**Kick-off: station guide and delivery robot**

We are building a wheeled indoor robot for operators of stations and airports. It leads travellers to gates and desks, answers spoken questions, shows the way on a touchscreen and carries small goods between counters. The operators run the robots themselves and pay for every repair, so their own fitters must be able to change the battery, doors and main navigation sensor on site with hand tools, without taking the whole robot apart.

**Volume and cost:** 150 a year, in batches. Aim for a build cost under €7,500 and tooling under €90,000.

**What it must do**
- Carry 10 kg in each of two locked compartments. Each takes a box 280 mm wide, 230 mm deep and 220 mm high. They stay locked if power fails.
- Travel at 0.7 m/s, climb and park on 5° ramps fully loaded, and cross 5 mm floor edges from a standstill.
- Drive through a 700 mm aisle and turn round in it.
- Run 8 hours on a charge, at an average draw of 70 W.
- Turn its face at least 50° to either side towards a speaker, and make simple pointing gestures on both sides. It never grips anything.

**Size and mass**
- About 1,300 mm tall at rest, with the whole touch area between 850 and 1,250 mm above the floor.
- No more than 60 kg empty.

**People and surroundings**
- Dry halls with hard floors, crowds, children and luggage.
- Anything a traveller can grab survives a 100 N pull.
- A powered door presses on a hand with no more than 50 N.
- One emergency stop ends all powered motion; the computer stays on.

**Fixed interface:** the operators' docks have two sprung contacts, centred 118 and 145 mm above the floor, giving 54.6 V and 3 A. The robot drives up to them nose first.

Materials, processes and suppliers are open.

## Design

Positions are in mm: x runs backward from the drive axle, y sideways from the centre plane, z up from the floor.

**What the brief means in newtons**

I estimate 49 kg empty and 69 kg loaded. Small parts add up, so I size the running gear for 740 N, about 75 kg. A 5° ramp then needs 740 × (sin 5° + 0.02) = 79 N. A 5 mm edge under the front casters needs an estimated 165 N. The 100 N pull is worst at a gesture arm's tip and at the head.

**Decisions**

1. **Two driven wheels amidships, four casters.** Driving the wheels against each other turns the robot on the spot. Two driven wheels with one nose caster would be cheaper. But with its centre of mass some 600 mm up, the robot would fall backward on a 5° climb unless that centre lay 600 × tan 5° = 52 mm ahead of the axle. With the caster at x = -160, the sideways tipping edge would then be only 82 mm away. Casters at y = ±145 carry the corners instead. The farthest bumper corner is 304 mm from the turning centre, so the robot turns in a 608 mm circle with its arms down.

2. **Sprung drive wheels.** With four casters, a fixed drive wheel would hang free over a hollow. Each 165 mm hub motor therefore sits in a milled aluminium carrier that slides ±15 mm on two 12 mm hardened posts.
   - Two 57 N springs and the module's own weight press each tyre down with about 153 N. At a friction of 0.6 the pair pushes 2 × 153 × 0.6 = 184 N.
   - The ramp takes 79 / 2 × 0.0825 = 3.3 N m a wheel, of 5 rated. The edge takes 6.8 N m, of 12 peak.
   - Spring-applied 4 N m brakes hold 2 × 4 / 0.0825 = 97 N; parking on 5° needs 65 N.

3. **Decks and posts for the frame.** A welded frame would need a welding jig and straightening. Four laser-cut aluminium decks on twelve sawn 20 × 20 profiles need neither, and each deck carries its own hole pattern. The chassis is 3 mm steel, which keeps mass low down.

4. **Doors that move aside.** A leaf is up to 218 mm wide, and on a plain hinge it would sweep that far into the traveller. On links, its drive pin moves 173 mm sideways and never more than 51 mm ahead.
   - A 118 mm link drives each leaf. Two 105 mm followers, joined by a 10 mm column, guide both ends of it.
   - A worm gearmotor and a 2:1 toothed belt give 1.1 N m. A leaf with its links, taken as 1.4 kg, on a 5° ramp needs 1.4 × 9.81 × sin 5° × 0.118 = 0.14 N m.
   - The driver's current limit sets the peak at 3 N m: 3 / 0.118 = 25 N at the pin.
   - A spring-locked bolt drops through the link at 62 mm. A 100 N pull at the leaf's drive pin shears it with 100 × 96.7 / 62 = 156 N, and one at the free edge with 160 N.
   - A 100 N pull straight down at a leaf's free edge would bring a drive link of S235 close to yield. The link is S355, which raises its yield by half.
   - Upper drives sit above their compartment and lower ones below theirs, so the liners keep 320 × 267 × 270 mm inside.

5. **A scanner slot between base and body.** A scanner on top would miss low luggage. In a 38 mm slot at shin height it sees 270°. The body's four risers stand in its blind sector, behind a wedge.

6. **A hollow neck.** A servo on the pan axis would be simpler, but the head's leads would have to run outside. The servo stands beside the neck instead and drives it through 40:60 gears; four leads rise through a 20 mm bore.
   - Pan needs about 0.02 kg m² × 5 rad/s² = 0.1 N m, of 3.5 rated.
   - Tilt needs 2 kg × 9.81 × 0.05 m = 1 N m, of 2.6 rated, if the head's centre lies 50 mm off the axis.
   - A 100 N side push at the tilt axis loads the upper neck bearing with 100 × 130.5 / 31 = 421 N.
   - A 100 N pull down on the back of the head, with the face raised 20°, puts 100 × 0.161 = 16.1 N m on the tilt servo. Sideways there, it puts 16.1 × 40 / 60 = 10.7 N m on the pan servo. Both stall at 8 N m, and the head has no clutch: before release, either the servos' gears must be shown to bear this, or slip clutches must be added.

7. **Paddles for arms.** Jointed arms would add motors and pinch points for no task in the brief. One servo a side swings a flat paddle. It holds 0.65 × 9.81 × 0.14 × sin 60° = 0.8 N m, of 2.6 rated, and a clutch slips at 4 N m. The 100 N pull, 298 mm from the pivot, decides the structure:
   - 12 mm C45 shaft: 29.8 N m gives 176 MPa.
   - Bearings 30 mm apart: 29.8 / 0.030 = 993 N each, against a static rating of about 1.5 kN.
   - Bracket, 84 mm wide less a 20 mm bore and 4 mm thick: 175 MPa, or 207 MPa if the pull is at the very tip, hence S355 steel.

8. **A sloped screen.** At 46° the touch area spans 996 to 1,097 mm, readable from above and within reach from a wheelchair.

9. **An 18 Ah pack.** A 12 Ah pack would run 576 / 70 = 8.2 h when new, but only 6.6 h at 80% of its capacity. With 18 Ah that is still 0.8 × 864 / 70 = 9.9 h. The 52 cells of 70 g, with 1.3 kg for case, protection board and leads, make about 4.9 kg. They lie crosswise in a case of 175 × 150 × 85 mm, which just leaves room for the motor controller's leads in front.

**Making 150 a year within the tooling budget**

- *Large covers and door leaves (18):* thermoformed 3 mm ABS, trimmed and painted. Injection tools for panels this size would use up the budget. Forming leaves no bosses, so ABS blocks are bonded inside. The frame's 5.5 mm holes leave 0.8 mm round each 3.9 mm screw for setting the seams.
- *Head shells, visor, paddle shells, top cover, screen surround:* injection moulded, because they need bosses or close edges.
- *Bumper:* moulded rubber.
- *Door carriers, bands, sensor fascias, ear parts:* printed PA12, without tools.
- *Decks, brackets, links, yoke:* laser-cut and bent where needed.
- *Shafts, neck, housings:* turned.
- *Bought:* hub motors, casters, 48 V 18 Ah pack, servos, door motors, bolts, scanner, cameras, screen, computer, contactors.

**Leads**

One trunk rises behind the compartments at x = 175. The top plate and the three lower decks each have a 38 mm hole with a 10 mm gap to the rear edge, so the finished harness is laid in from behind. Wheel leads have slack for the travel. Each voltage has its own kind of plug.

**Assembly**

1. Chassis, caster bridges, controller, posts, wheel modules, springs.
2. Battery strap with power board; top plate with contactors, converters and scanner; front cover, slot floor.
3. Bottom deck with door drives and skirts; lower leaves and liner.
4. Mid deck with upper liner; upper deck with drives and computer; upper leaves.
5. Side panels, paddles, top deck with screen, top cover, head.
6. Trunk, rear cover, base side covers, bumper, battery, base rear cover.

**Repairs on site**

- Battery: two screws free the base's rear cover and two more the hatch; the pack slides out backward.
- Door: one shoulder screw, and on the upper leaves the plug of the light, reached with the rear cover off; then the leaf lifts off two dowels.
- Scanner: with the lower leaves, the liner, its floor and the apron ahead of the door drives taken out, it lifts through a plugged hole in the deck after four screws.

**Check against the brief**

| Target | Verdict |
|---|---|
| 10 kg and box in each compartment | Box met: 320 × 267 × 270 mm inside; the lower doorway is 245 mm high with the upper doors shut. 10 kg not shown: sag and creep of the 4 mm ABS lower floor on its eight spacers are still to be worked out |
| Locked without power | Met: spring-locked bolts |
| 0.7 m/s | Met: 560°/s gives 0.81 m/s |
| 5° ramp, driving and parked | Met: 3.3 of 5 N m; 97 N of brake against 65 N |
| 5 mm edge | To be tested: 184 N against an estimated 165 N |
| 700 mm aisle | Met as drawn: 477 mm wide with doors shut, turns in 608 mm; missed at 60 kg by a base that withstands 100 N at the head |
| 8 h | Met: 864 Wh / 70 W = 12.3 h with a new pack, 9.9 h with one aged to 80% |
| Face turns 50° | Met: 60° |
| Pointing on both sides | Met: each paddle swings 60° ahead |
| About 1,300 mm tall | Met: 1,301 mm at rest |
| Touch area 850 to 1,250 mm | Met |
| 60 kg empty | To be weighed: 49 kg estimated, perhaps 56; ballast comes on top |
| 100 N pull | Missed: 59 N at the head tips the empty robot, and less than 100 N does so anywhere above 481 × 0.145 / 100 = 0.70 m, upper doors and raised paddles included; strength to be tested on head, paddles and leaves |
| Door force 50 N | To be measured: 25 N at the pin along its path, but 3 / (0.118 × cos 55°) = 44 N sideways just before the leaves meet, and in theory over 50 N ahead while the drive link is within 30° of pointing straight ahead; above 50 N the current limit must come down |
| Emergency stop | Met: cuts all ten powered axes; the computer stays on |
| Dock contacts | Met: strips at 118 and 145 mm |
| Service on site | Met: body stays on its base |
| Cost and tooling | Not costed: quotes must be set against €7,500 and €90,000 before release; served by formed covers, laser-cut decks and printed small parts |

**Weak spots I accept, save where a change is named, which is still to be made before release**

- The robot is tall and light. When it is empty the casters carry only 481 - 306 = 175 N, so about 175 × 0.145 / 1.19 = 21 N sideways at the head rocks it, and less than 481 × 0.145 / 1.19 = 59 N tips it. So far the 100 N figure covers the strength of parts, not stability, yet the robot could fall on a child. Ballast on the chassis and casters farther out must keep it standing at 100 N, but the brief's limits leave no room for that: at 60 kg the casters must touch the floor at least 100 × 1.19 / 589 = 0.202 m out on every side. With 18 mm of trail they then sit at x = ±220 and y = ±202, and with 58 mm round each to swivel in, the base turns in 2 × (299 + 58) = 714 mm. Unless the operators allow a wider aisle or more mass, the robot can't be released; the aisle, ramp and edge then need new sums.
- A wet floor may not give the friction that the 5 mm edge needs.
- The scanner is blind behind; only ultrasonic sensors watch there. So the rear bumper, like the front one, has a ribbon switch on a stop input of the motor controller, and the controller is to limit the reversing speed. The limit is still to be set by the tested stopping distance.
- Head and paddles have no brakes and sag without power.
- A paddle's tip runs 2.7 mm from the body, so an inward push makes it rub.
- Paddles may swing only while the doors are shut. The software moves a paddle only when all four doors read shut, and unlocks a door only when both paddles hang.
- The door edges have 2 mm gaps and no seal.

design.py (build123d, millimetres) builds the pieces and their assembly, and ends with product, the parts list, where each made piece names the folder of its shop programs. Its other words: bodies: what moves as one, the first standing still; joins: how the copies of a body hold; joints: a tree, each at 0 in the pose drawn; stops: copies that meet at the end of a range; loops: pins that close a linkage; couples: gears, screws, belts and cables; rolls: how it runs on the floor; springs: their two ends; cables: drawn only; order: each copy with the way it comes from, and how far; show: about six seconds of the product at work; along: threaded on before the wire is fixed; bends: pressed aside as the other moves; carries: the load of its use; yearly: how many are made in a year; spec: the ratings, loads, sizes and flows of such a product; drives: what moves each axis; tools: tool points with their payload. Part 1 of 5:

FILE: design.py
"""Station guide and delivery robot. The nose points to -x, its left side is -y, and the drive axle lies at x = 0."""

from collections import namedtuple
from functools import cache
from math import acos, asin, atan2, cos, degrees, dist, pi, radians, sin, tan

from build123d import *


LEFT, RIGHT = SIDES = (-1, 1)
FRONT, REAR = -1, 1
CLEAR = {3: 3.4, 4: 4.5, 5: 5.5, 6: 6.6}  # clearance holes, ISO 273 medium
PITCH = {3: 0.5, 4: 0.7, 5: 0.8, 6: 1.0}  # metric coarse threads
RUN = 0.04  # off a shaft that runs
FAR = 400

# ---- Skins: nose, tail and half width at two heights; radii of nose crown, front corner, rear corner, tail crown
Skin = namedtuple("Skin", "z nose tail half radii")
BASE = Skin((40, 253), (-268, -263), (232, 227), (224, 220), (700, 100, 45, 1500))
BODY = Skin((263, 1107), (-273, -205), (226, 202), (220, 197), BASE.radii)
WAIST = BODY._replace(nose=(-259, -226))  # the lower doors stand more upright
HEAD = Skin((-34, 76), (-124, -126), (96, 144), (94, 100), (400, 45, 25, 600))  # about the tilt axis
CAP = Skin((76, 106), (-126, -116), (144, 138), (100, 93), HEAD.radii)
WALL, THIN_WALL = 3, 2.5
SEAM, DOOR_GAP, BOND = 0.6, 2, 0.1
REAR_SEAM = 168  # half width of the rear covers

# ---- Base covers
FRONT_SEAM, SLOT_FLOOR, SLOT_END = -161, 225, 66
FACET_Z, FACET_BACK, FACET_HALF = 203, 24, 200
ARCH_R, ARCH_Z, ARCH_BAND, ARCH_RISE = 106, 69, 17, 5
WEDGE_TIP, WEDGE_R, WEDGE_DRAFT = -140, 70, 10
BUMPER_Z, BUMPER_TOP, BUMPER_LOW, BUMPER_WALL, BUMPER_FLANGE = 31, 70, 50, 5, 20
BUMPER_DIP, BUMPER_RAMP = 113, 24
LIMITER = (6, 12, 4.5)  # sleeve under each bumper screw: outside, flange, length
BUMPER_WINDOW = (-238, -178, 51, 10)  # from x, to x, height of its middle, width
BUMPER_EYE = (12, 49)  # round window in its nose: diameter, height
GLOW_END, GLOW_H = -200, 7
SONAR_Y, SONAR_Z, SONAR_D, SONAR_POCKET = 147, 172, 18, (12, 8)  # pocket: floor radius, depth
REAR_SONAR = (162, 130)  # z, y
STRIP_Z, STRIP_L, STRIP_T, STRIP_PROUD, STRIP_SCREW = (118, 145), 96, 5, 4, (-246, 30)
DEPTH_CAMERA_Y, DEPTH_CAMERA = 170, (10, 52, 10)
SWITCH_STRIP_Z, SWITCH_STRIP_END, REAR_SWITCH_HALF = (56, 66), -215, 160
FRONT_WIRE_HOLES = [(20, BUMPER_TOP + GLOW_H / 2), (-20, sum(SWITCH_STRIP_Z) / 2)]  # for light strip and bumper switch
WIRE_SLOT, USB_SLOT = (14, 6.4), (14, 7)  # they pass a JST XH and a USB-C plug
BLOCK, BLOCK_HOLE, BLOCK_PILOT = (18, 24, 12), 10, 3.1  # bonded fixing block: depth, width, height; its screw's place and pilot hole
LONG_BLOCK, BLOCK_CLEAR = (28, 20), 5.5  # depth and screw's place at the mid deck; the frame's holes leave 0.8 all round to set the seams
BASE_SCREW_Y, DRIVER_HOLE = 60, 9  # screws of the base's rear cover; way for a driver

# ---- Body covers, as (x, z) seen from the side
BLACK_PANEL = [(260, 1051, 0), (20, 1025, 70), (-58, 941, 70), (-63, 417, 75), (260, 323, 0)]
FLANK = [(-200, 370, 0), (-12, 370, 25), (-12, 928, 0), (-122, 928, 20), (-200, 860, 0)]
NOTCH_X, NOTCH_Z = 164, 283
GRILLE_X, GRILLE_Z, GRILLE_RINGS, GRILLE_HOLE = (7, 47), 327, ((5.5, 6), (10.5, 10), (15.5, 16)), 2
DOOR_SLANT = 45  # the door edges are cut at this angle to the side
DOOR_EDGE = [(45, 240, 0), (53, 910, 50), (-70, 929, 400), (-200, 929, 0)]  # across that direction, and z
JAMB = [(-155.5, 240, 0), (-123.3, 926, 60), (-220, 926, 0), (-220, 240, 0)]
BAND_Z, BAND_LAP = (573, 621), 12
BAR_Y, BAR_Z, BAR_H = (17, 149), 597, 5
CAP_LINE, CAP_KNEE, CAP_SLOPE, CAP_KNEE_R = 1073, -79, 42.5, 60
FOLD_X, SCREEN_SLOPE = -110, 46
SCREEN, SCREEN_MID, SCREEN_DEPTH, FASCIA_T = (140, 245), -84, 18, 2  # 10.8 inch, 16:9
SCREEN_SCREWS = [(x, y) for x in (-72, -112) for y in (-50, 50)]
SURROUND_BOSSES = [(x, y) for x in (-72, -112) for y in (-148, 148)]
LIP_SLOT, LIP_DEPTH = (84, 12), 16
LUG_Y, LUG_HOLE = 90, 32  # rear cover screws
STOP_AT, SWITCH_AT, SOCKET_AT = (0, 1010), (-70, 1010), (70, 430)  # (y, z) on the back
STOP_HOLE, SWITCH_HOLE, SOCKET_HOLE = 22.3, 19.2, 16.2  # IEC 60947-5-1, 19 mm push button, GX16
DIMPLE = 4
VENTS = [(y, z + 12 * k) for y in (-105, 105) for z in (350, 945) for k in range(4)]
VENT = (50, 5)

# ---- Neck and head (head sizes about the tilt axis)
NECK_X, TILT_Z, HEAD_PITCH = 57, 1190, 4
SLEEVE = [(46, 1109), (47.5, 1122), (36, 1157)]  # radius, z
HEAD_ROUND = 14
NECK_SLOT, NECK_SLOT_X = (160, 86), -1  # its ends stay 18 or more off the neck at full tilt
GAITER, GAITER_T, GAITER_HOLE, GAITER_HOLE_X = (172, 96), 1.5, (100, 80, 24), 3  # soft lip over that slot; it wipes the neck at full tilt
COLLAR_HOLE = 42
VISOR_EDGE = [(-40, 92, 0), (-78, -20, 18), (-62, -30, 0), (-150, -30, 0)]
EAR_NOSE, EAR_Z, EAR_H, EAR_END, EAR_GAP = -44, 36, 50, 76, (6, 2)
EAR_SLOTS = [(-17, 11, 3), (-7, 27, 6), (3, 11, 3)]  # x, length, width
CROWN = [(-150, 103, 0), (-92, 103, 30), (-56, 85, 50), (160, 85, 0)]
BROW_SLOT, BROW_Z = (40, 11), 90
MIC_X, MIC_PORTS = 20, 22
TUB_SCREWS = [(x, y) for x in (-60, 55) for y in (-54, 54)]
CAP_SCREWS = [(x, y) for x in (-45, 68) for y in (-68, 68)]
CHEEK_X, CHEEK_Y, CHEEK_Z, CHEEK_T = (-100, 80), 41, (-24, 66), 2

# ---- Paddles: the outline is (half width, distance down from the pivot)
PADDLE_X, PADDLE_Y, PADDLE_Z, PADDLE_HANG = 65, 214, 935, 3
PADDLE = [(0, -70), (35, -58), (57, -29), (67, 5), (69.5, 40), (67, 80), (57, 148), (47, 224), (44, 275), (46, 310), (33, 341), (0, 354)]
PADDLE_SECTION = [(0, 0), (0.4, 8), (2, 14), (6, 19), (13, 22)]  # inset, height
PADDLE_LIGHT, BADGE_AT, BADGE_R = (15, 211, 11), 298, 31
PADDLE_BACK = (2, 6)
PADDLE_BOSSES = [(0, -52), (-48, 70), (48, 70), (-28, 240), (28, 240)]
PADDLE_WIRE_R, PADDLE_STOP_R, PADDLE_WIRE_HOLE = 28, 41, 10  # the first two above the pivot

# ---- Levels of the frame
CHASSIS_Z, TOP_PLATE_Z = (36, 39), (196, 200)
DECK_T, TOP_DECK_T = 4, 3
BOTTOM_DECK, MID_DECK, UPPER_DECK, TOP_DECK = 270, 601, 883, 1056  # upper faces
RISERS = [(x, side * y) for x, y in ((-30, 60), (160, 130)) for side in SIDES]
RISER_D = 20
DECK_WINDOW, DECK_WINDOWS = (110, 110, 15), (70, 70)  # they lighten the mid deck, under the upper floor
TRUNK, TRUNK_HOLE, TRUNK_GAP = (175, 0), 38, 10  # the leads are laid in from behind, through the gap
LIDAR, LIDAR_D, LIDAR_HATCH = (-190, 0), 50, 80
FLOOR_PROPS = [(x, side * y) for x, y in ((-140, 160), (-30, 185)) for side in SIDES]
WEDGE_PROPS = [(115, side * 175) for side in SIDES]
FASCIA_SCREWS = [(-226, 45), (-216, 115)]
TOP_COVER_BOSSES = [(x, side * y) for x, y in ((-60, 150), (160, 110)) for side in SIDES]
TOP_BOSS_Z, TOP_STUD, TOP_PILOT = 1092.5, 10, 3.2  # the spacers' thread-forming studs
BALL_STUD, STUD_GROMMET = (7, 5.6, 6), (10, 14, 1.5)  # ball, neck, its length; hole, flange, its thickness
DOWEL_D, HOOK_L, REAR_HOOK = 2.5, 10, 5  # ISO 2338; how far the rear ones stand out
BOTTOM_BLOCKS, MID_BLOCKS, UPPER_BLOCKS, TOP_BLOCKS = (-90, 20, 90), (-80.5, -16, 85), (-97, 5, 120), (-68, 30, 100)  # x
POST = 20  # slotted profile 20 x 20
LOWER_POSTS, UPPER_POSTS, TOP_POSTS = [(-40, 196), (120, 196)], [(-62, 188), (145, 188)], [(0, 165), (145, 160)]
LUG, LUG_FEET = (2, 24, 40), (18, 32)  # thickness, width, length of the foot; its screws
LINER_HALF, LINER_X, LINER_H, LINER_T, LINER_R = 162, (-149, 120), 270, 2, 20  # it slides out between the door columns
FLOOR_T, FLOOR_RISE, SILL_W, PAYLOAD = 4, 50, 8, 10  # kg a compartment
FLOOR_SCREWS, LOWER_FLOOR_SCREWS, UPPER_FLOOR_SCREWS = [(95, 140), (-25, 140)], [(-158, -46), (-158, 46), (-45, 0), (70, 0)], [(-185, 0)]
FLANGE_HALF, FLANGE_END = 156, -125  # the top deck's sloped flange
STAY_T, STAY_W, STAY_Z = 2, 20, 933  # from that flange down to the shoulders' noses
CLINCH_HOLE = {3: 4.2, 4: 5.4}  # press-in nuts and standoffs

# ---- Running gear
WHEEL_D, WHEEL_W, TRACK, TRAVEL = 165, 45, 370, 15
BRAKE = (80, 11)  # spring-applied, 4 N m a wheel: 97 N hold the loaded robot (740 N) on 7 degrees
AXLE_D, AXLE_FLATS, AXLE_END = 16, 13, 118
CARRIER, CARRIER_Y, CLAMP, CLAMP_X, CLAMP_GAP = (128, 30, 30), 135, (50, 30, 6), 16, 1
GUIDE_X, GUIDE_D, GUIDE_BUSH = 48, 12, (21, 57, 27)  # linear ball bushing LM12LUU: outside, length, depth of its seat
GUIDE_SPIGOT, GUIDE_WASHER, STOP_RING_D = (9, 2.5), (6.4, 17, 3), 20  # the posts stand in reamed holes, which thick washers span
# 1.64 N/mm and 57 N a spring, 153 N a tyre. At a friction of 0.6 the pair pushes 184 N: the loaded robot needs 79 N on its rated 5 degrees, and 165 N at a 5 mm edge.
SPRING_WIRE, SPRING_D, SPRING_COILS, SPRING_FREE = 2, 20, 17, 113
CASTER_X, CASTER_Y, CASTER_H, CASTER_WELL = (-160, 148), 145, 85, 116
CASTER_D, CASTER_TRAIL, CASTER_HOLES, CASTER_PLATE = 65, 18, (23, 29), (60, 72, 2.5)
BRIDGE_W, BRIDGE_T, BRIDGE_FOOT, BRIDGE_END, BRIDGE_SCREWS = 64, 6, 84, 207, (18, 60)
STANDOFF_D, STANDOFF_Y = 16, 195

# ---- Electrics
BATTERY, PACK_X, PACK_PLAY = (175, 150, 85), 118.5, 0.3  # it slides out backward over the rear bridge
GLAND, GLAND_AT = (14, 34, 20), (-44, 35)  # where its leads leave: y, and height over its underside
BED, STRAP_T, STRAP_SCREWS = (68, 140, BRIDGE_T), 2, (16, 101)
PAD, PAD_FITTED = (100, 100, 6), 4
HATCH, HATCH_Z, HATCH_SCREW = (24, 200, 2), 114, 91
CONTROLLER, CONTROLLER_X, CONTROLLER_SCREWS = (97, 130, 31), -50, (35, 70)
CONTACTOR, CONTACTOR_AT, CONTACTOR_SCREW = (38, 50, 42), (-5, 26), 32
CONVERTER, CONVERTER_AT, CONVERTER_SCREW = (74, 74, 32), (-122, 55), 42
LIDAR_BASE, LIDAR_H, LIDAR_SCREWS = (56, 56, 20), 52, (22, 22)
COMPUTER, COMPUTER_X, COMPUTER_SCREWS = (100, 120, 40), 95, (35, 66)
FAN, FAN_X, FAN_SCREWS = (60, 60, 15), 15, (25, 25)  # 60 mm fan, holes on a 50 mm square
SPEAKER, BROW_CAMERA_X, LIP_CAMERA_X = (80, 40, 20), -104, -170
BOARD_T, BOARD_R, BOARD_RISE, BOARD_EDGE = 1.6, 3, 10, 5
POWER_BOARD, DOOR_BOARD, HUB_BOARD = (130, 120), (90, 80), (64, 130)
POWER_BOARD_X, DOOR_BOARD_X, HUB_BOARD_X, LEAF_WIRE_Y = 136, -110, 0, 20
SOCKET_PEGS = (3, 3.2, 10.9)  # of a Mega-Fit socket: diameter, x and y from its middle
PLUGS = {  # (x, y) on each board
    "power": {"battery": (32, -51), "main contactor": (-52, -26), "drive contactor": (-52, 26), "controller": (-28, 52), "drive converter": (30, 33), "logic converter": (43, 22), "dock": (-22, -20), "socket": (-4, -20),
              "power switch": (-22, -4), "stop button": (-7, -4), "controller data": (-36, -8), "pack data": (43, -23), "rear switch": (43, 0)},
    "door": {"hub": (37, 16), "left motor": (20, -34), "right motor": (20, 34), "left shut": (-3, -34), "right shut": (-3, 34), "left open": (-19, -34), "right open": (-19, 34), "left light": (-40, -8), "right light": (-40, 8),
             "left lock": (-40, -22), "right lock": (-40, 22)},
    "hub": {"24 V": (-10, -56), "12 V": (10, -56), "lower doors": (-25, -40), "upper doors": (-25, -18), "left paddle": (-25, 2), "right paddle": (-25, 17), "pan": (-25, 32), "tilt": (-25, 47),
            "computer power": (25, -40), "computer data": (25, -21), "sonars": (25, -3), "fan": (25, 13), "glow": (25, 26), "left light": (25, 39), "right light": (25, 51)},
}

# ---- Door drives: the lower right one, heights over its deck
TIERS = [(BOTTOM_DECK, 0), (UPPER_DECK, 30)]  # deck, and how far back its drives stand
Link = namedtuple("Link", "pivot length angle")
DRIVE_LINK, FOLLOWER_LINK, DOOR_SWEEP = Link((-150, 115), 118, -125), Link((-160, 172), 105, -128), 95
LINK_Z, LINK_W, LINK_SEAT, CROSS_PIN = (2, 8), 18, 8, (3, 16)  # spring pin ISO 8752
COLUMN_D, COLUMN_JOURNAL, COLUMN_BUSH = 10, 8, (12, 16, 3)  # bright bar h9; it runs from deck to deck, and turns a follower link at each end of the leaf
FAR_LINKS, LEAF_RIBS, STILE_FEET = (532, 625), (340, 846), (281, 634)  # heights over the ground, for both tiers
STILE, STILE_WALL, STILE_Y = (15, 30, 280), 1.5, 43  # rectangular tube: it keeps the leaf from twisting
RIB_T, RIB_DEPTH, RIB_SHORT, RIB_GAP = 6, 6, 12, 3  # depth at the leaf's side; how far it ends short of that edge; its height over the far link
LEAF_WEB, LEAF_ROOM = 3, 20  # the carrier's webs; depth of the leaf's frame
PIN_D, PIN_L, TILT_PIN_L, PIN_THREAD, PIN_BUSH = 6, 20, 8, 6, (8, 12, 3)
HINGE_PIN_L, HINGE_HOLE, LEAF_LIFT, BOSS_D = 20, 6.1, 15, 14  # the leaf drops on to two dowels, and the drive link's shoulder screw keeps it down
LOCK_R, LOCK_D, LOCK_Z, BOLT_D, BOLT_LIFT = 62, 18, (9, 46), 6, 7  # the bolt drops through the drive link: 100 N on the leaf shear it with 160 N
DOOR_STOP_R, DOOR_STOP_D = 48, 10
APRON_T, APRON_SLIT, APRON_FOOT = 1.5, 10, 18  # it closes the drives off; the links swing out under it
LOWER_APRON, UPPER_APRON = [(-204, 165), (-168, 205), (-138, 205)], [(-174, 150), (-138, 188)]
APRON_TOPS, APRON_FLANGES = (FLOOR_RISE, 44), ((12, 158), (-18, 140))  # flange: reach backward, half length
APRON_SCREWS = [(-147, 194)], [(-163, 10)]
DRIVE_PLATE_Z, SHAFT_TOP = (28, 31), 48
DRIVE_PLATE = [(-172, 183, 11), (-116, 183, 8), (-64, 146, 8), (-64, 78, 8), (-122, 78, 8), (-172, 50, 8), (-200, 50, 13), (-200, 78, 8), (-184, 104, 8), (-184, 140, 8)]
DRIVE_PROPS, SENSOR_R, SENSOR_LEAD, SENSOR_Z = [(-125, 170), (-144, 76), (-76, 138)], 31, 12, (9, 39)  # the shut sensor looks at the link's edge
BELT_PITCH, BELT_W, BELT_CENTRES, PULLEY_TEETH, PULLEY_Z = 5, 9, 66.6, (28, 14), 31.5  # HTD 240-5M, good for 200 N: 3 N m pull it with 135 N
PULLEY_HUB, PULLEY_RIM = (17, 6), 0.7
GEARBOX, GEARBOX_SCREWS, BELT_TAKE_UP = (46, 32, 21.5), [(-9, 9), (24, 9)], 3

# ---- Servos, neck and paddle drives
SERVO, SERVO_SCREWS = ((-17, 45), (-17, 17), (-42, 0)), [(-13, 13), (41, 13)]
HORN_D, HORN_H, HORN_SCREWS, HORN_PILOT = 25, 5, (4, 9, 45), (8, 2)
SERVO_SINK = (6.8, 3.2)  # countersink and close hole for the pan servo's screws
NECK_BEARING, PADDLE_BEARING = (30, 42, 7), (12, 24, 6)  # 6806, 6901: seats H7, shafts h6, so that head and paddles draw out by hand
NECK_D, NECK_BORE, NECK_FOOT, NECK_SCREWS, SLEEVE_SCREWS = 38, 20, 1030, (4, 14.5, 45), (3, 25, 0)
NECK_HOUSING, NECK_HOUSING_SCREWS, NECK_DOWELS, HOUSING_LIP = (60, 40), (4, 25.5, 45), (2, 25.5, 90), 2
DOWEL_PRESS, DOWEL_SLIP = 2.48, 2.6  # reamed H7 for the neck's ISO 2338 m6 dowels: tight in the top deck, free in the housing
MODULE, GEAR_TEETH, PINION_TEETH, GEAR_Z, BACKLASH = 1, 60, 40, (1039, 1047), 0.1
PAN_WIRE, PAN_RANGE, TILT_RANGE = (137, 45), (-60, 60), (-15, 20)
YOKE_T, YOKE_W = 3, 36
WIRE_HOLE, CHEEK_HOLE, CHEEK_HOLES_X = 20, 38, (-50, 50)
FACE, FACE_Z, FACE_SCREWS = (10, 112, 66), 29, (62, 18)
PADDLE_RANGE = (-20, 60)
HUB_FLANGE, HUB_SCREWS, HUB_PILOT = (36, 4), (3, 13, 90), 10
PADDLE_HOUSING, PADDLE_HOUSING_SCREWS, PADDLE_HOUSING_Z = (46, 38), (4, 17.5, 45), -22
COUPLING_D, COUPLING_Z, COUPLING_BORE, COUPLING_FLAT, COUPLING_HUB = 32, (-98, -64), 10, 4, 13  # it takes 1.5 of offset, and slips at 4 N m
HORN_FLANGE, CLIP, CLIP_RING = (4, 2), (8, 16, 1), (16, 3)  # thickness and room for its screws; DIN 6799; the ring under it
STOP_SLEEVE, STOP_SLOT = (14, 18), 11  # the head of an M6 screw ends the paddle's swing
BEARING_BRACKET_T, SERVO_BRACKET_T, BRACKET_W, BRACKET_FEET = 4, 2, 84, (32, -18)


# ======================================================================== shared shapes


def at_height(skin, z):
    f = (z - skin.z[0]) / (skin.z[1] - skin.z[0])
    return [a + (b - a) * f for a, b in (skin.nose, skin.tail, skin.half)]


def end_of(skin, z, way, inset=0):
    """Tip, half width, crown radius, corner radius, and the angle at which the two meet, of the nose or the tail."""
    nose, tail, half = at_height(skin, z)
    crown, corner = skin.radii[:2] if way == FRONT else skin.radii[:1:-1]
    return (nose if way == FRONT else tail) - way * inset, half - inset, crown - inset, corner - inset, asin((half - corner) / (crown - corner))


def round_end(skin, z, way, angle, inset=0):
    """The point of the nose or tail whose normal makes that angle with the x axis."""
    tip, _, crown, corner, meet = end_of(skin, z, way, inset)
    a = min(angle, meet)
    return tip - way * (crown - (crown - corner) * cos(a) - corner * cos(angle)), (crown - corner) * sin(a) + corner * sin(angle)


def on_end(skin, z, y, way, inset=0):
    """A place on the nose or tail; its x axis points into the robot."""
    _, half, crown, corner, meet = end_of(skin, z, way, inset)
    angle = asin(abs(y) / crown) if abs(y) < crown * sin(meet) else asin(1 - (half - abs(y)) / corner)
    turn = degrees(angle) * (1 if y > 0 else -1)
    return Location((round_end(skin, z, way, angle, inset)[0], y, z), (0, 0, -turn if way == FRONT else 180 + turn))


def on_back(y, z, depth=0, skin=BODY):
    """A place on a rear cover, square to the x axis; x points into the robot."""
    return Location((on_end(skin, z, y, REAR).position.X - depth, y, z), (0, 0, 180))


def on_side(skin, z, x, side, inset=0):
    return Location((x, side * (at_height(skin, z)[2] - inset), z), (0, 0, -90 * side))


def plan(skin, z, inset=0, back=0):
    """The skin's outline at a height, drawn in by inset, its nose set back."""
    with BuildSketch(Plane.XY.offset(z)) as outline:
        with BuildLine():
            sides = []
            for way, shift in ((FRONT, back), (REAR, 0)):
                meet = end_of(skin, z, way, inset)[4]
                tip, joint, mid, side = (Vector(round_end(skin, z, way, a, inset)) + (shift, 0) for a in (0, meet, pi / 4, pi / 2))
                ThreePointArc(joint, tip, (joint.X, -joint.Y))
                for s in SIDES:
                    ThreePointArc(*[(p.X, s * p.Y) for p in (joint, mid, side)])
                sides.append(side)
            for s in SIDES:
                Line(*[(p.X, s * p.Y) for p in sides])
        make_face()
    return outline.sketch


@cache
def hull(skin, inset=0):
    with BuildPart() as solid:
        loft([plan(skin, z, inset) for z in (skin.z[0] - 50, skin.z[1] + 50)], ruled=True)
    return solid.part


@cache
def layer(skin, outer=0, inner=WALL):
    with BuildPart() as wall:
        add(hull(skin, outer))
        add(hull(skin, inner), mode=Mode.SUBTRACT)
    return wall.part


def rounded(corners, plane=Plane.XY, grow=0):
    """A polygon of (u, v) or (u, v, radius) corners on a plane."""
    turn = sum(a[0] * b[1] - b[0] * a[1] for a, b in zip(corners, corners[1:] + corners[:1]))
    with BuildSketch(plane) as shape:
        Polygon(*[c[:2] for c in corners[:: 1 if turn > 0 else -1]], align=None)
        for c in corners:
            if len(c) > 2 and c[2]:
                fillet(shape.vertices().sort_by_distance(c[:2])[0], c[2])
        if grow:
            offset(amount=grow, kind=Kind.INTERSECTION)
    return shape.sketch


def drawn_in(points, by):
    """A row of points that runs anticlockwise, moved inward along its normals."""
    near = [(points[max(k - 1, 0)], p, points[min(k + 1, len(points) - 1)]) for k, p in enumerate(points)]
    ways = [((Vector(p) - Vector(a)) / (dist(a, p) ** 2 or 1) + (Vector(b) - Vector(p)) / (dist(p, b) ** 2 or 1)).normalized() for a, p, b in near]
    return [(p[0] - by * w.Y, p[1] + by * w.X) for p, w in zip(points, ways)]


def block(x, y, z, mode=Mode.ADD):
    """A box between two x, two y and two z."""
    with Locations(tuple(sum(span) / 2 for span in (x, y, z))):
        Box(*(abs(b - a) for a, b in (x, y, z)), mode=mode)


def rod(d, z, points=((0, 0),), plane=Plane.XY, mode=Mode.ADD):
    """Cylinders between two heights over a plane."""
    with Locations(*[plane.location * Pos(*p[:2], sum(z) / 2) for p in points]):
        Cylinder(d / 2, abs(z[1] - z[0]), mode=mode)


def holes(d, points=((0, 0),), z=(-FAR, FAR), plane=Plane.XY):
    rod(d, z, points, plane, Mode.SUBTRACT)


def ring_of(count, radius, start=0, centre=(0, 0)):
    return [(centre[0] + radius * cos(a), centre[1] + radius * sin(a)) for a in (radians(start + 360 * k / count) for k in range(count))]


def both_sides(points):
    return [(x, side * y) for x, y in points for side in SIDES]


def dimple(place, floor, depth, inset):
    """A 45 degree pocket in a formed cover, along the place's x axis; with inset, the back of its wall."""
    radius, over = floor + inset * tan(pi / 8), depth + inset + 6
    with Locations(place * Pos(depth + inset, 0, 0) * Rot(0, -90, 0)):
        Cone(radius, radius + over, over, align=(Align.CENTER, Align.CENTER, Align.MIN), mode=Mode.SUBTRACT)


def opposite(piece):
    with BuildPart() as other:
        add(piece)
        mirror(about=Plane.XZ, mode=Mode.REPLACE)
    return other.part


SIDE_VIEW = Plane.XZ  # (x, z), seen from the left
LEAN = degrees(atan2(BODY.half[0] - BODY.half[1], BODY.z[1] - BODY.z[0]))
FLANK_VIEW = Plane(Location((0, -at_height(BODY, 0)[2], 0), (90 - LEAN, 0, 0)))  # (x, z) on the left wall of the body
END_VIEW = Plane.YZ  # (y, z), seen from behind
DOOR_VIEW = Plane.XZ.rotated((0, 0, -DOOR_SLANT))
SCREEN_PLACE = Location((FOLD_X, 0, BODY.z[1]), (0, -SCREEN_SLOPE, 0))
HEAD_PLACE = Location((NECK_X, 0, TILT_Z), (0, HEAD_PITCH, 0))
SONAR_PLACES = [on_end(BASE, z, side * y, way) for way, (z, y) in ((FRONT, (SONAR_Z, SONAR_Y)), (REAR, REAR_SONAR)) for side in SIDES]
BASE_SCREWS = [(side * BASE_SCREW_Y, TOP_PLATE_Z[1] + LUG_HOLE) for side in SIDES]


# ======================================================================== base covers


@cache
def base_form(inset):
    """The base with its sonar pockets and wheel arches."""
    with BuildPart() as form:
        add(hull(BASE, inset))
        for place in SONAR_PLACES:
            dimple(place, *SONAR_POCKET, inset)
        for point in BASE_SCREWS:
            dimple(on_back(*point, skin=BASE), 7, DIMPLE, inset)
        half, lean = at_height(BASE, ARCH_Z)[2], degrees(atan2(BASE.half[0] - BASE.half[1], BASE.z[1] - BASE.z[0]))
        flank = Plane(Location((0, inset - half, ARCH_Z), (90 - lean, 0, 0)))
        for rise in (-1, ARCH_RISE):
            with BuildSketch(flank.offset(rise)):
                Circle(ARCH_R - ARCH_BAND * rise / ARCH_RISE)
                with Locations((0, BUMPER_LOW + 1 - ARCH_Z + rise + inset / 2)):
                    Rectangle(FAR, FAR, align=(Align.CENTER, Align.MIN), mode=Mode.INTERSECT)
        loft(ruled=True)
    return form.part


@cache
def base_wall():
    with BuildPart() as wall:
        add(base_form(0))
        add(base_form(WALL), mode=Mode.SUBTRACT)
    return wall.part


def front_cover_outline():
    with BuildSketch(END_VIEW) as outline:
        add(rounded([(-FAR, 0), (FAR, 0), (FAR, FAR), (FACET_HALF, FAR), (FACET_HALF, FACET_Z, 4), (-FACET_HALF, FACET_Z, 4), (-FACET_HALF, FAR), (-FAR, FAR)]))
        with Locations(*[(0, z) for z in STRIP_Z]):
            SlotCenterToCenter(STRIP_L, STRIP_T + 0.6, mode=Mode.SUBTRACT)
        with Locations(*FRONT_WIRE_HOLES):
            SlotOverall(*WIRE_SLOT, mode=Mode.SUBTRACT)
    return outline.sketch


def make_front_cover():
    with BuildPart() as cover:
        add(base_wall())
        block((-FAR, FRONT_SEAM - SEAM), (-FAR, FAR), (BASE.z[0], SLOT_FLOOR), Mode.INTERSECT)
        extrude(front_cover_outline(), FAR, both=True, mode=Mode.INTERSECT)
        for place in SONAR_PLACES[:2]:
            holes(SONAR_D, z=(0, 20), plane=Plane(place * Rot(0, 90, 0)))
    return cover.part


def side_cover_outline():
    return rounded([(-FAR, 0), (FAR, 0), (FAR, FAR), (SLOT_END + 15, FAR), (SLOT_END, SLOT_FLOOR, 4), (-FAR, SLOT_FLOOR)], SIDE_VIEW)


@cache
def make_left_base_cover():
    with BuildPart() as cover:
        add(base_wall())
        block((FRONT_SEAM, FAR), (-FAR, -REAR_SEAM), BASE.z, Mode.INTERSECT)
        extrude(side_cover_outline(), FAR, mode=Mode.INTERSECT)
    return cover.part


def make_right_base_cover():
    return opposite(make_left_base_cover())


def make_base_rear_cover():
    with BuildPart() as cover:
        add(base_wall())
        block((0, FAR), (SEAM - REAR_SEAM, REAR_SEAM - SEAM), BASE.z, Mode.INTERSECT)
        holes(CLEAR[4], BASE_SCREWS, plane=END_VIEW)
        extrude(camera_slot(WIRE_SLOT, sum(SWITCH_STRIP_Z) / 2), FAR, mode=Mode.SUBTRACT)  # for the bumper switch
        for place in SONAR_PLACES[2:]:
            holes(SONAR_D, z=(0, 20), plane=Plane(place * Rot(0, 90, 0)))
    return cover.part


@cache
def slot_floor_form(inset):
    """The floor of the lidar slot, with the wedge that hides the risers."""
    spread = (SLOT_END - WEDGE_TIP) / (BASE.half[1] - WALL)
    wedge = [(WEDGE_TIP, 0, WEDGE_R), (WEDGE_TIP + spread * FAR, -FAR), (FAR, -FAR), (FAR, FAR), (WEDGE_TIP + spread * FAR, FAR)]
    with BuildPart() as form:
        extrude(rounded(wedge, Plane.XY.offset(SLOT_FLOOR - inset), -inset * tan(radians(45 - WEDGE_DRAFT / 2))), BASE.z[1] - SLOT_FLOOR, taper=WEDGE_DRAFT)
        fillet([e for e in form.edges().group_by(Axis.Z)[-1] if e.center().X < SLOT_END + 50], 6 - inset)
        block((-FAR, FAR), (-FAR, FAR), (SLOT_FLOOR - 60 + inset, SLOT_FLOOR - inset))
    return form.part


def trunk_way():
    with BuildSketch() as way:
        with Locations(TRUNK):
            Circle(TRUNK_HOLE / 2)
            Rectangle(FAR, TRUNK_GAP, align=(Align.MIN, Align.CENTER))
    return way.sketch


def slot_floor_outline():
    with BuildSketch() as outline:
        add(Pos(0, 0, -BASE.z[1]) * plan(BASE, BASE.z[1], WALL + SEAM))
        with BuildSketch(mode=Mode.SUBTRACT):
            Rectangle(FAR, 2 * FACET_HALF + 2, align=(Align.MAX, Align.CENTER))
            add(Pos(0, 0, -SLOT_FLOOR) * plan(BASE, SLOT_FLOOR, 0, FACET_BACK + 6), mode=Mode.SUBTRACT)
        fillet([v for v in outline.vertices() if abs(abs(v.Y) - FACET_HALF - 1) < 0.01 and -200 < v.X < 0], 4)
        with Locations(*RISERS):
            Circle(RISER_D / 2 + 1.5, mode=Mode.SUBTRACT)
        with Locations(LIDAR):  # the lidar lifts out through it
            RectangleRounded(LIDAR_BASE[0] + 2, LIDAR_BASE[1] + 2, 6, mode=Mode.SUBTRACT)
        add(trunk_way(), mode=Mode.SUBTRACT)
    return outline.sketch


SLOT_FLOOR_SCREWS = [(*p, SLOT_FLOOR) for p in FLOOR_PROPS] + [(*p, BASE.z[1]) for p in WEDGE_PROPS]  # flush


def make_slot_floor():
    with BuildPart() as floor:
        add(slot_floor_form(0))
        add(slot_floor_form(WALL), mode=Mode.SUBTRACT)
        extrude(Pos(0, 0, TOP_PLATE_Z[1]) * slot_floor_outline(), FAR, mode=Mode.INTERSECT)
        with Locations(*SLOT_FLOOR_SCREWS):
            CounterSinkHole(CLEAR[4] / 2, 4.5, counter_sink_angle=90)
    return floor.part


def depth_camera_place(side):
    """On the sloped facet; x points into the robot."""
    return Pos(FACET_BACK / 2, 0, 0) * on_end(BASE, (FACET_Z + SLOT_FLOOR) / 2, side * DEPTH_CAMERA_Y, FRONT) * Rot(0, 42, 0) * Pos(4, 0, 0)


@cache
def make_left_sensor_fascia():
    deep, wide, high = DEPTH_CAMERA
    foot = TOP_PLATE_Z[1]
    with BuildPart() as fascia:
        loft([plan(BASE, FACET_Z + 0.4), plan(BASE, SLOT_FLOOR, 0, FACET_BACK)], ruled=True)
        loft([plan(BASE, FACET_Z, 0, 4.5), plan(BASE, SLOT_FLOOR + 1, 0, FACET_BACK + 5.5)], ruled=True, mode=Mode.SUBTRACT)
        with BuildPart():  # cheek
            extrude(plan(BASE, FACET_Z + 4, 0.4), SLOT_FLOOR - FACET_Z - 4)
            block((-FAR, 0), (WALL - FACET_HALF, -FAR), (0, FAR), Mode.INTERSECT)
            loft([plan(BASE, FACET_Z, 0, 2), plan(BASE, SLOT_FLOOR + 1, 0, FACET_BACK + 2)], ruled=True, mode=Mode.SUBTRACT)
        with BuildPart():  # foot
            extrude(plan(BASE, foot, WALL + 0.4), FACET_Z + 1 - foot)
            extrude(plan(BASE, foot, 0, 44), 10, mode=Mode.SUBTRACT)
        with BuildPart():  # camera pocket
            with Locations(depth_camera_place(LEFT) * Pos(deep / 2 + 1, 0, 0)):
                Box(deep + 2, wide + 4, high + 4)
            block((-FAR, 0), (-FAR, 0), (foot, SLOT_FLOOR - WALL - 0.5), Mode.INTERSECT)
        block((-FAR, FRONT_SEAM - 29), (0.4 - FACET_HALF, -0.2), (foot, SLOT_FLOOR), Mode.INTERSECT)
        corner = rounded([(-FACET_HALF, FACET_Z + 5), (5 - FACET_HALF, FACET_Z), (-FACET_HALF, FACET_Z)], END_VIEW)
        extrude(corner, FAR, both=True, mode=Mode.SUBTRACT)
        with Locations(depth_camera_place(LEFT) * Pos(deep - 12, 0, 0)):
            Box(24, wide + 0.4, high + 0.4, mode=Mode.SUBTRACT)
        extrude(depth_camera_place(LEFT) * camera_slot(USB_SLOT, 0), deep + 16, mode=Mode.SUBTRACT)
        holes(CLEAR[4], [(x, -y) for x, y in FASCIA_SCREWS], (foot, FACET_Z + 2))
        holes(9, screw_points(NOSE_COVER_BLOCKS[:1]), (foot, FACET_Z + 2))
    return fascia.part


def make_right_sensor_fascia():
    return opposite(make_left_sensor_fascia())


# ======================================================================== body covers


def door_opening(grow=0):
    return rounded(DOOR_EDGE + [(DOOR_EDGE[-1][0], DOOR_EDGE[0][1])], DOOR_VIEW, grow)


def black_panel_outline():
    with BuildSketch(FLANK_VIEW) as outline:
        add(rounded(BLACK_PANEL))
        with Locations((PADDLE_X, PADDLE_Z)):
            Circle(10, mode=Mode.SUBTRACT)
        with Locations((PADDLE_X, PADDLE_Z + (PADDLE_WIRE_R + PADDLE_STOP_R) / 2)):  # for the light's lead and the stop
            SlotCenterToCenter(PADDLE_STOP_R - PADDLE_WIRE_R, STOP_SLEEVE[0] + 3, rotation=90, mode=Mode.SUBTRACT)
    return outline.sketch


def flank_outline():
    with BuildSketch(FLANK_VIEW) as outline:
        add(rounded(FLANK))
        add(rounded(BLACK_PANEL, grow=SEAM), mode=Mode.SUBTRACT)
        add(rounded(JAMB), mode=Mode.SUBTRACT)
    return outline.sketch


def silver_outline(corners, less=()):
    """What the black panel and the flank leave of a polygon."""
    with BuildSketch(FLANK_VIEW) as outline:
        add(rounded(corners))
        for other in less:
            add(rounded(other), mode=Mode.SUBTRACT)
        for other in (BLACK_PANEL, FLANK):
            add(rounded(other, grow=SEAM), mode=Mode.SUBTRACT)
    return outline.sketch


def skirt_outline():
    return silver_outline([(-190, 245), (NOTCH_X - 10, 245), (NOTCH_X + 11, NOTCH_Z, 6), (250, NOTCH_Z), (250, 500), (-190, 500)], [JAMB])


def shoulder_outline():
    return silver_outline([(-FAR, 880), (250, 880), (250, 1200), (-FAR, 1200)])


def cap_line(x):
    return CAP_LINE + (x - CAP_KNEE) * tan(radians(CAP_SLOPE))


def under_cap(grow=0):
    """All that lies below the dark top band, seen from the side."""
    return rounded([(-FAR, cap_line(-FAR)), (CAP_KNEE, CAP_LINE, CAP_KNEE_R), (FAR, CAP_LINE), (FAR, 600), (-FAR, 600)], SIDE_VIEW, grow)


def cap_edge():
    """Points where the sloped band meets the skin, from the nose round to the left side."""
    points = []
    for share in (0, 0.5, 1, 1.06, 1.2, 1.4, 1.6, 1.8):
        z = CAP_LINE
        for _ in range(8):
            meet = end_of(BODY, z, FRONT)[4]
            x, y = round_end(BODY, z, FRONT, share * meet if share <= 1 else meet + (share - 1) * (pi / 2 - meet))
            z = cap_line(x)
        points.append(Vector(x, -y, z))
    return points


def shoulder_top():
    """All that lies above the shoulder's sloped edge, seen along the door edges."""
    knee = CAP_KNEE + CAP_KNEE_R * tan(radians(CAP_SLOPE / 2))
    turns = [radians(CAP_SLOPE * k / 3) for k in (3, 2, 1, 0)]
    bend = [(knee - CAP_KNEE_R * sin(a), CAP_LINE - CAP_KNEE_R * (1 - cos(a))) for a in turns]
    edge = cap_edge() + [Vector(x, -at_height(BODY, z)[2], z) for x, z in bend]
    points = [(p.X, p.Y - 1.2) for p in map(DOOR_VIEW.to_local_coords, edge)]
    points[-1] = (points[-1][0] + 8, CAP_LINE - SEAM + 0.3)
    with BuildSketch(DOOR_VIEW) as outline:
        with BuildLine():
            Spline(*points)
            Polyline(points[-1], (points[-1][0], 1200), (-200, 1200), (-200, points[0][1]), points[0])
        make_face()
    return outline.sketch


def side_panel(outline):
    with BuildPart() as panel:
        add(layer(BODY))
        block((-FAR, FAR), (-FAR, -REAR_SEAM), BODY.z, Mode.INTERSECT)
        extrude(outline, FAR, both=True, mode=Mode.INTERSECT)
    return panel.part


@cache
def make_left_black_panel():
    return side_panel(black_panel_outline())


@cache
def make_left_flank():
    return side_panel(flank_outline())


GRILLE_HOLES = [p for x in GRILLE_X for radius, count in GRILLE_RINGS for p in ring_of(count, radius, 90, (x, GRILLE_Z))]


@cache
def make_left_skirt():
    with BuildPart() as panel:
        add(side_panel(skirt_outline()))
        holes(GRILLE_HOLE, GRILLE_HOLES, (-10, 10), FLANK_VIEW)
    return panel.part


@cache
def make_left_shoulder():
    with BuildPart() as panel:
        add(layer(BODY))
        block((-FAR, FAR), (-FAR, -SEAM / 2), (BAND_Z[1], CAP_LINE - SEAM), Mode.INTERSECT)
        extrude(shoulder_outline(), FAR, both=True, mode=Mode.INTERSECT)
        block((0, FAR), (-REAR_SEAM, FAR), BODY.z, Mode.SUBTRACT)
        extrude(door_opening(), FAR, mode=Mode.SUBTRACT)
        extrude(shoulder_top(), FAR, mode=Mode.SUBTRACT)
    return panel.part


def make_right_black_panel():
    return opposite(make_left_black_panel())


def make_right_flank():
    return opposite(make_left_flank())


def make_right_skirt():
    return opposite(make_left_skirt())


def make_right_shoulder():
    return opposite(make_left_shoulder())


REAR_SCREWS = [(side * LUG_Y, deck + LUG_HOLE) for deck in (BOTTOM_DECK, MID_DECK, UPPER_DECK) for side in SIDES]


@cache
def rear_cover_form(inset):
    with BuildPart() as form:
        add(hull(BODY, inset))
        for floor, points in ((7, REAR_SCREWS), (24, [STOP_AT]), (15, [SWITCH_AT, SOCKET_AT])):
            for point in points:
                dimple(on_back(*point), floor, DIMPLE, inset)
    return form.part


def rear_cover_outline():
    with BuildSketch(END_VIEW) as outline:
        Rectangle(FAR, 3 * BODY.z[1])
        for d, point in ((STOP_HOLE, STOP_AT), (SWITCH_HOLE, SWITCH_AT), (SOCKET_HOLE, SOCKET_AT)):
            with Locations(point):
                Circle(d / 2, mode=Mode.SUBTRACT)
    return outline.sketch


def make_rear_cover():
    with BuildPart() as cover:
        add(rear_cover_form(0))
        add(rear_cover_form(WALL), mode=Mode.SUBTRACT)
        block((0, FAR), (SEAM - REAR_SEAM, REAR_SEAM - SEAM), (NOTCH_Z, CAP_LINE - SEAM), Mode.INTERSECT)
        extrude(rear_cover_outline(), FAR, mode=Mode.INTERSECT)
        holes(CLEAR[4], REAR_SCREWS, plane=END_VIEW)
        with BuildSketch(END_VIEW):
            with Locations(*VENTS):
                SlotOverall(*VENT)
        extrude(amount=FAR, mode=Mode.SUBTRACT)
    return cover.part


def leaf(skin, z):
    """A left door leaf between two heights."""
    with BuildPart() as door:
        add(layer(skin))
        block((-FAR, 0), (-FAR, -DOOR_GAP / 2), z, Mode.INTERSECT)
        extrude(door_opening(-DOOR_GAP), FAR, mode=Mode.INTERSECT)
    return door.part


@cache
def make_lower_left_door():
    return leaf(WAIST, (BODY.z[0], BAND_Z[0] - DOOR_GAP))


@cache
def make_upper_left_door():
    return leaf(BODY, (BAND_Z[1], CAP_LINE))


def make_lower_right_door():
    return opposite(make_lower_left_door())


def make_upper_right_door():
    return opposite(make_upper_left_door())


def light_bar_slot(grow=0):
    with BuildSketch(END_VIEW) as slot:
        with Locations((-sum(BAR_Y) / 2, BAR_Z)):
            SlotOverall(BAR_Y[1] - BAR_Y[0] + 2 * grow, BAR_H + 2 * grow)
    return slot.sketch


@cache
def make_left_band():
    with BuildPart() as band:
        add(layer(BODY, 0, WALL + 2))
        block((-FAR, 0), (-FAR, -DOOR_GAP / 2), (BAND_Z[0], BAND_Z[1] + BAND_LAP), Mode.INTERSECT)
        extrude(door_opening(-DOOR_GAP), FAR, mode=Mode.INTERSECT)
        for outer, inner, z in ((-1, WALL + BOND, (BAND_Z[1] - BOND, CAP_LINE)), (THIN_WALL, 9, (0, BAND_Z[1] - 4))):  # the lap behind the leaf
            with BuildPart(mode=Mode.SUBTRACT):
                add(layer(BODY, outer, inner))
                block((-FAR, 0), (-FAR, 0), z, Mode.INTERSECT)
        extrude(light_bar_slot(0.2), -FAR, mode=Mode.SUBTRACT)
    return band.part


def make_right_band():
    return opposite(make_left_band())


@cache
def make_left_light_bar():
    with BuildPart() as bar:
        for outer, inner, grow in ((0.1, 4, 0), (THIN_WALL + BOND, 5, 3)):
            with BuildPart():
                add(layer(BODY, outer, inner))
                extrude(light_bar_slot(grow), -FAR, mode=Mode.INTERSECT)
    return bar.part


def make_right_light_bar():
    return opposite(make_left_light_bar())


@cache
def top_cover_form(inset):
    with BuildPart() as form:
        loft([plan(BODY, z, inset) for z in (1000 - inset, BODY.z[1] - inset)], ruled=True)
        fillet(form.edges().group_by(Axis.Z)[-1], 5 - inset)
        with BuildSketch(Plane.XY.offset(BODY.z[1] - 4)):  # dust collar inside the neck
            with Locations((NECK_X, 0)):
                Circle(38 - inset)
        extrude(amount=10 - inset, taper=5)
    return form.part


def top_cover_limit():
    """The top cover reaches from the fold back, and down to the cap line."""
    with BuildPart() as limit:
        with Locations(SCREEN_PLACE * Pos(SEAM / 2, 0, 0)):
            Box(3 * FAR, 2 * FAR, 3 * FAR, align=(Align.MIN, Align.CENTER, Align.CENTER))
        extrude(under_cap(), FAR, both=True, mode=Mode.SUBTRACT)
        block((-FAR, 2 * FAR), (-FAR - 1, FAR + 1), (0, 1000), Mode.SUBTRACT)
    return limit.part


def bosses(points, d, hole, z, root):
    """Drafted bosses that stand at z and run into the wall at root, with a fillet."""
    way, foot = (1 if root > z else -1), d / 2 + abs(root - z) * tan(radians(1))
    profile = [(0, z), (d / 2, z), (foot, root + 0.1 * way, 1), (foot + 1.2, root + 0.1 * way), (foot + 1.2, root + 0.5 * way), (0, root + 0.5 * way)]
    with BuildPart() as posts:
        boss = revolve(rounded(profile, SIDE_VIEW), Axis.Z, mode=Mode.PRIVATE)
        with Locations(*points):
            add(boss)
        with BuildSketch(Plane.XY.offset(z)):
            with Locations(*points):
                Circle(hole / 2 + 0.03)
        extrude(amount=root - z, taper=0.55, mode=Mode.SUBTRACT)
    return posts.part


def top_cover_bosses():
    return bosses(TOP_COVER_BOSSES, 9, TOP_PILOT, TOP_BOSS_Z, BODY.z[1] - WALL)


def make_top_cover():
    with BuildPart() as cover:
        add(top_cover_form(0))
        add(top_cover_form(WALL), mode=Mode.SUBTRACT)
        add(top_cover_limit(), mode=Mode.INTERSECT)
        add(top_cover_bosses())
        holes(COLLAR_HOLE, [(NECK_X, 0)], (TOP_DECK, TILT_Z))
    return cover.part


def screen_rim(depth, inset):
    """The outline of the screen's surround at a depth under the glass; x runs up the slope."""
    side = [Vector(x, -at_height(BODY, cap_line(x))[2], cap_line(x)) for x in (-95, -75, -50)]
    left = [(p.X, p.Y) for p in map(Plane(SCREEN_PLACE).to_local_coords, cap_edge() + side)]
    points = drawn_in([(x, -y) for x, y in left[:0:-1]] + left, inset + (40 - depth) * tan(radians(1.5)))
    with BuildSketch(Plane.XY.offset(-depth)) as rim:
        with BuildLine():
            Spline(*points)
            Line(points[-1], points[0])
        make_face()
    return rim.sketch


@cache
def surround_form(inset):
    with BuildPart() as form:
        loft([screen_rim(depth, inset) for depth in (80 + inset, FASCIA_T + inset)], ruled=True)
    return form.part


def surround_limit():
    with BuildPart() as limit:
        block((-FAR, -SEAM / 2), (-FAR, FAR), (-70, FAR))
        extrude(SCREEN_PLACE.inverse() * under_cap(), FAR + 1, both=True, mode=Mode.SUBTRACT)
    return limit.part


def screen_window(z):
    with BuildSketch(Plane.XY.offset(z)) as window:
        with Locations((SCREEN_MID, 0)):
            RectangleRounded(SCREEN[0] + 1, SCREEN[1] + 1, 3)
    return window.sketch


def surround_bosses():
    return bosses(SURROUND_BOSSES, 8, BLOCK_PILOT, -SCREEN_DEPTH, -FASCIA_T - WALL)


def camera_slot(size, z):
    with BuildSketch(END_VIEW) as slot:
        with Locations((0, z)):
            SlotOverall(*size)
    return slot.sketch


def make_screen_surround():
    with BuildPart() as surround:
        add(surround_form(0))
        add(surround_form(WALL), mode=Mode.SUBTRACT)
        add(surround_limit(), mode=Mode.INTERSECT)
        add(surround_bosses())
        extrude(screen_window(0), -SCREEN_DEPTH, mode=Mode.SUBTRACT)
        extrude(camera_slot(LIP_SLOT, -LIP_DEPTH), -FAR, mode=Mode.SUBTRACT)
    return surround.part


def make_screen_fascia():
    with BuildPart() as fascia:
        extrude(screen_rim(FASCIA_T, 2), FASCIA_T, dir=(0, 0, 1))
        block((-SEAM / 2, FAR), (-FAR, FAR), (-10, 10), Mode.SUBTRACT)
        extrude(screen_window(0), -FASCIA_T, mode=Mode.SUBTRACT)
    return fascia.part


# ======================================================================== bumper and lights of the base


def base_blocks(z, last):
    """Places of the fixing blocks on front cover, left and right cover and rear cover."""
    ends = [[on_end(BASE, z, side * y, way, WALL + 0.25) for side in SIDES] for way, y in ((FRONT, 75), (REAR, 100))]
    sides = [on_side(BASE, z, x, side, WALL + 0.15) for side in SIDES for x in (-122, last)]
    return ends[0] + sides + ends[1]


def screw_points(blocks, hole=BLOCK_HOLE):
    return [tuple((place * Pos(hole, 0, 0)).position)[:2] for place in blocks]


CHASSIS_BLOCKS = base_blocks(CHASSIS_Z[1] + BLOCK[2] / 2, 162)
BUMPER_SCREWS, REAR_HOOKS = screw_points(CHASSIS_BLOCKS[:6]), screw_points(CHASSIS_BLOCKS[6:])
NOSE_COVER_BLOCKS = base_blocks(TOP_PLATE_Z[0] - BLOCK[2] / 2, 122)[:2]

HOOK_BLOCKS = base_blocks(TOP_PLATE_Z[1] + BLOCK[2] / 2, 122)[2:6]  # the side covers hang on pins, and lift off with the body in place


def nose_strip(outer, inner, z, end):
    with BuildPart() as strip:
        add(layer(BASE, outer, inner))
        block((-FAR, end), (-FAR, FAR), z, Mode.INTERSECT)
    return strip.part


def make_bumper():
    ramp, dip = BUMPER_DIP + BUMPER_RAMP, BUMPER_DIP
    x0, x1, window_z, window_h = BUMPER_WINDOW
    with BuildPart() as bumper:
        loft([plan(BASE, z, -BUMPER_WALL) for z in (BUMPER_Z, BUMPER_TOP)], ruled=True)
        fillet(bumper.edges().group_by(Axis.Z)[0], 8)
        extrude(plan(BASE, CHASSIS_Z[0], -0.2), BUMPER_TOP, dir=(0, 0, 1), mode=Mode.SUBTRACT)
        extrude(plan(BASE, BUMPER_Z - 1, BUMPER_FLANGE), 10, mode=Mode.SUBTRACT)
        block((-88, 88), (-212, 212), (0, BUMPER_LOW), Mode.SUBTRACT)  # room for the tyres
        extrude(rounded([(-ramp - 6, BUMPER_TOP + 5), (-dip, BUMPER_LOW, 8), (dip, BUMPER_LOW, 8), (ramp + 6, BUMPER_TOP + 5)], SIDE_VIEW), FAR, both=True, mode=Mode.SUBTRACT)
        with BuildPart(mode=Mode.SUBTRACT):  # rebate for the ribbon switch
            extrude(plan(BASE, SWITCH_STRIP_Z[0] - BOND, -2.35), BUMPER_TOP, dir=(0, 0, 1))
            block((-FAR, SWITCH_STRIP_END + 2), (-FAR, FAR), (0, FAR), Mode.INTERSECT)
        with BuildPart(mode=Mode.SUBTRACT):  # corner windows
            add(layer(BASE, -BUMPER_WALL - 2, 1 - BUMPER_WALL))
            block((x0, x1), (-FAR, FAR), (window_z - window_h / 2 - 2, window_z + window_h / 2 - 2), Mode.INTERSECT)
        with BuildPart(mode=Mode.SUBTRACT):  # nose window
            add(layer(BASE, -BUMPER_WALL - 2, 1 - BUMPER_WALL))
            rod(BUMPER_EYE[0], (-FAR, 0), [(0, BUMPER_EYE[1])], END_VIEW, Mode.INTERSECT)
        block((0, FAR), (-REAR_SEAM, REAR_SEAM), (0, FAR), Mode.SUBTRACT)  # the rear cover has a strip of its own
        holes(LIMITER[0], BUMPER_SCREWS, (0, CHASSIS_Z[0]))
    return bumper.part


def make_rear_bumper():
    with BuildPart() as strip:
        add(layer(BASE, -BUMPER_WALL, -BOND))
        block((0, FAR), (SEAM - REAR_SEAM, REAR_SEAM - SEAM), (BUMPER_TOP - 40, BUMPER_TOP), Mode.INTERSECT)
        with BuildPart(mode=Mode.SUBTRACT):  # groove for the ribbon switch
            add(layer(BASE, -2.35, 0))
            block((0, FAR), (-REAR_SEAM, REAR_SEAM), (SWITCH_STRIP_Z[0] - BOND, SWITCH_STRIP_Z[1] + BOND), Mode.INTERSECT)
    return strip.part


def make_rear_switch():
    with BuildPart() as strip:
        add(layer(BASE, -2.3, -BOND))
        block((0, FAR), (-REAR_SWITCH_HALF, REAR_SWITCH_HALF), SWITCH_STRIP_Z, Mode.INTERSECT)
    return strip.part


def make_bumper_switch():
    return nose_strip(-2.3, -BOND, SWITCH_STRIP_Z, SWITCH_STRIP_END)


def make_glow_strip():
    return nose_strip(-3, -0.2, (BUMPER_TOP + 0.3, BUMPER_TOP + GLOW_H), GLOW_END)


# ======================================================================== head and paddles


@cache
def head_form(inset):
    with BuildPart() as form:
        loft([plan(HEAD, z, inset) for z in (HEAD.z[0] + inset, HEAD.z[1] + 12 + inset)], ruled=True)
        fillet(form.edges().group_by(Axis.Z)[0], HEAD_ROUND - inset)
    return form.part


def head_wall(outer=0, inner=THIN_WALL):
    with BuildPart() as wall:
        add(head_form(outer))
        add(head_form(inner), mode=Mode.SUBTRACT)
    return wall.part


def visor_outline(grow=0):
    return rounded(VISOR_EDGE + [(VISOR_EDGE[-1][0], VISOR_EDGE[0][1])], SIDE_VIEW, grow)


def ear_outline(nose=0, edge=0, end=0):
    """The side plate's outline, drawn in at its nose and along its edges."""
    with BuildSketch(SIDE_VIEW.offset(EAR_END + end)) as outline:
        with Locations((EAR_NOSE + nose + FAR / 2, EAR_Z)):
            SlotOverall(FAR, EAR_H - 2 * edge)
    return outline.sketch


def neck_opening():
    with BuildSketch(Plane.XY.offset(HEAD.z[0] - 1)) as opening:
        with Locations((NECK_SLOT_X, 0)):
            SlotOverall(*NECK_SLOT)
    return opening.sketch


def make_neck_gaiter():
    with BuildPart() as gaiter:
        with BuildSketch():
            with Locations((NECK_SLOT_X, 0)):
                SlotOverall(*GAITER)
            with Locations((GAITER_HOLE_X, 0)):
                RectangleRounded(*GAITER_HOLE, mode=Mode.SUBTRACT)
        extrude(amount=GAITER_T)
    return gaiter.part


def tub_bosses():
    return bosses(TUB_SCREWS, 8, 3, CHEEK_Z[0], HEAD.z[0] + THIN_WALL)


def make_head_shell():
    with BuildPart() as shell:
        add(head_wall())
        block((-FAR, FAR), (-FAR, FAR), (HEAD.z[1], FAR), Mode.SUBTRACT)
        extrude(visor_outline(BOND), FAR, both=True, mode=Mode.SUBTRACT)
        window = extrude(ear_outline(), 40, mode=Mode.SUBTRACT)
        mirror(window, Plane.XZ, mode=Mode.SUBTRACT)
        extrude(neck_opening(), 6, mode=Mode.SUBTRACT)
        add(tub_bosses())
        holes(CLEAR[3], TUB_SCREWS, (-FAR, 0))
    return shell.part


def make_visor():
    with BuildPart() as visor:
        add(head_wall())
        block((-FAR, FAR), (-FAR, FAR), (HEAD.z[1], FAR), Mode.SUBTRACT)
        extrude(visor_outline(), FAR, both=True, mode=Mode.INTERSECT)
    return visor.part


@cache
def make_left_ear_bezel():
    with BuildPart() as bezel:
        for outer, inner, outline in ((1.5, 3.6, ear_outline(1.3, 0.2, 1.3)), (THIN_WALL + BOND, 3.8, ear_outline(-4, -4, 0.2))):
            with BuildPart():
                add(head_wall(outer, inner))
                extrude(outline, 40, mode=Mode.INTERSECT)
    return bezel.part


@cache
def make_left_ear_plate():
    with BuildPart() as plate:
        add(head_wall(0.1, 1.5 - BOND))
        extrude(ear_outline(*EAR_GAP, 2), 40, mode=Mode.INTERSECT)
        with BuildSketch(SIDE_VIEW):
            for x, length, width in EAR_SLOTS:
                with Locations((x, EAR_Z + 1)):
                    SlotOverall(length, width, rotation=62)
        extrude(amount=FAR, mode=Mode.SUBTRACT)
    return plate.part


def make_right_ear_bezel():
    return opposite(make_left_ear_bezel())


def make_right_ear_plate():
    return opposite(make_left_ear_plate())


@cache
def head_cap_form(inset):
    with BuildPart() as form:
        loft([plan(CAP, z, inset) for z in (CAP.z[0] - 10 - inset, CAP.z[1] + 4)], ruled=True)
        extrude(rounded(CROWN + [(CROWN[-1][0], 0), (CROWN[0][0], 0)], SIDE_VIEW, -inset), FAR, both=True, mode=Mode.INTERSECT)
        if not inset:
            fillet([e for e in form.edges() if e.bounding_box().min.Z > CAP.z[0] and (e.geom_type != GeomType.LINE or e.bounding_box().size.Y < 1)], 3)
    return form.part


def head_cap_bosses():
    return bosses(CAP_SCREWS, 6.5, 2.3, CHEEK_Z[1], CROWN[-1][1] - THIN_WALL)
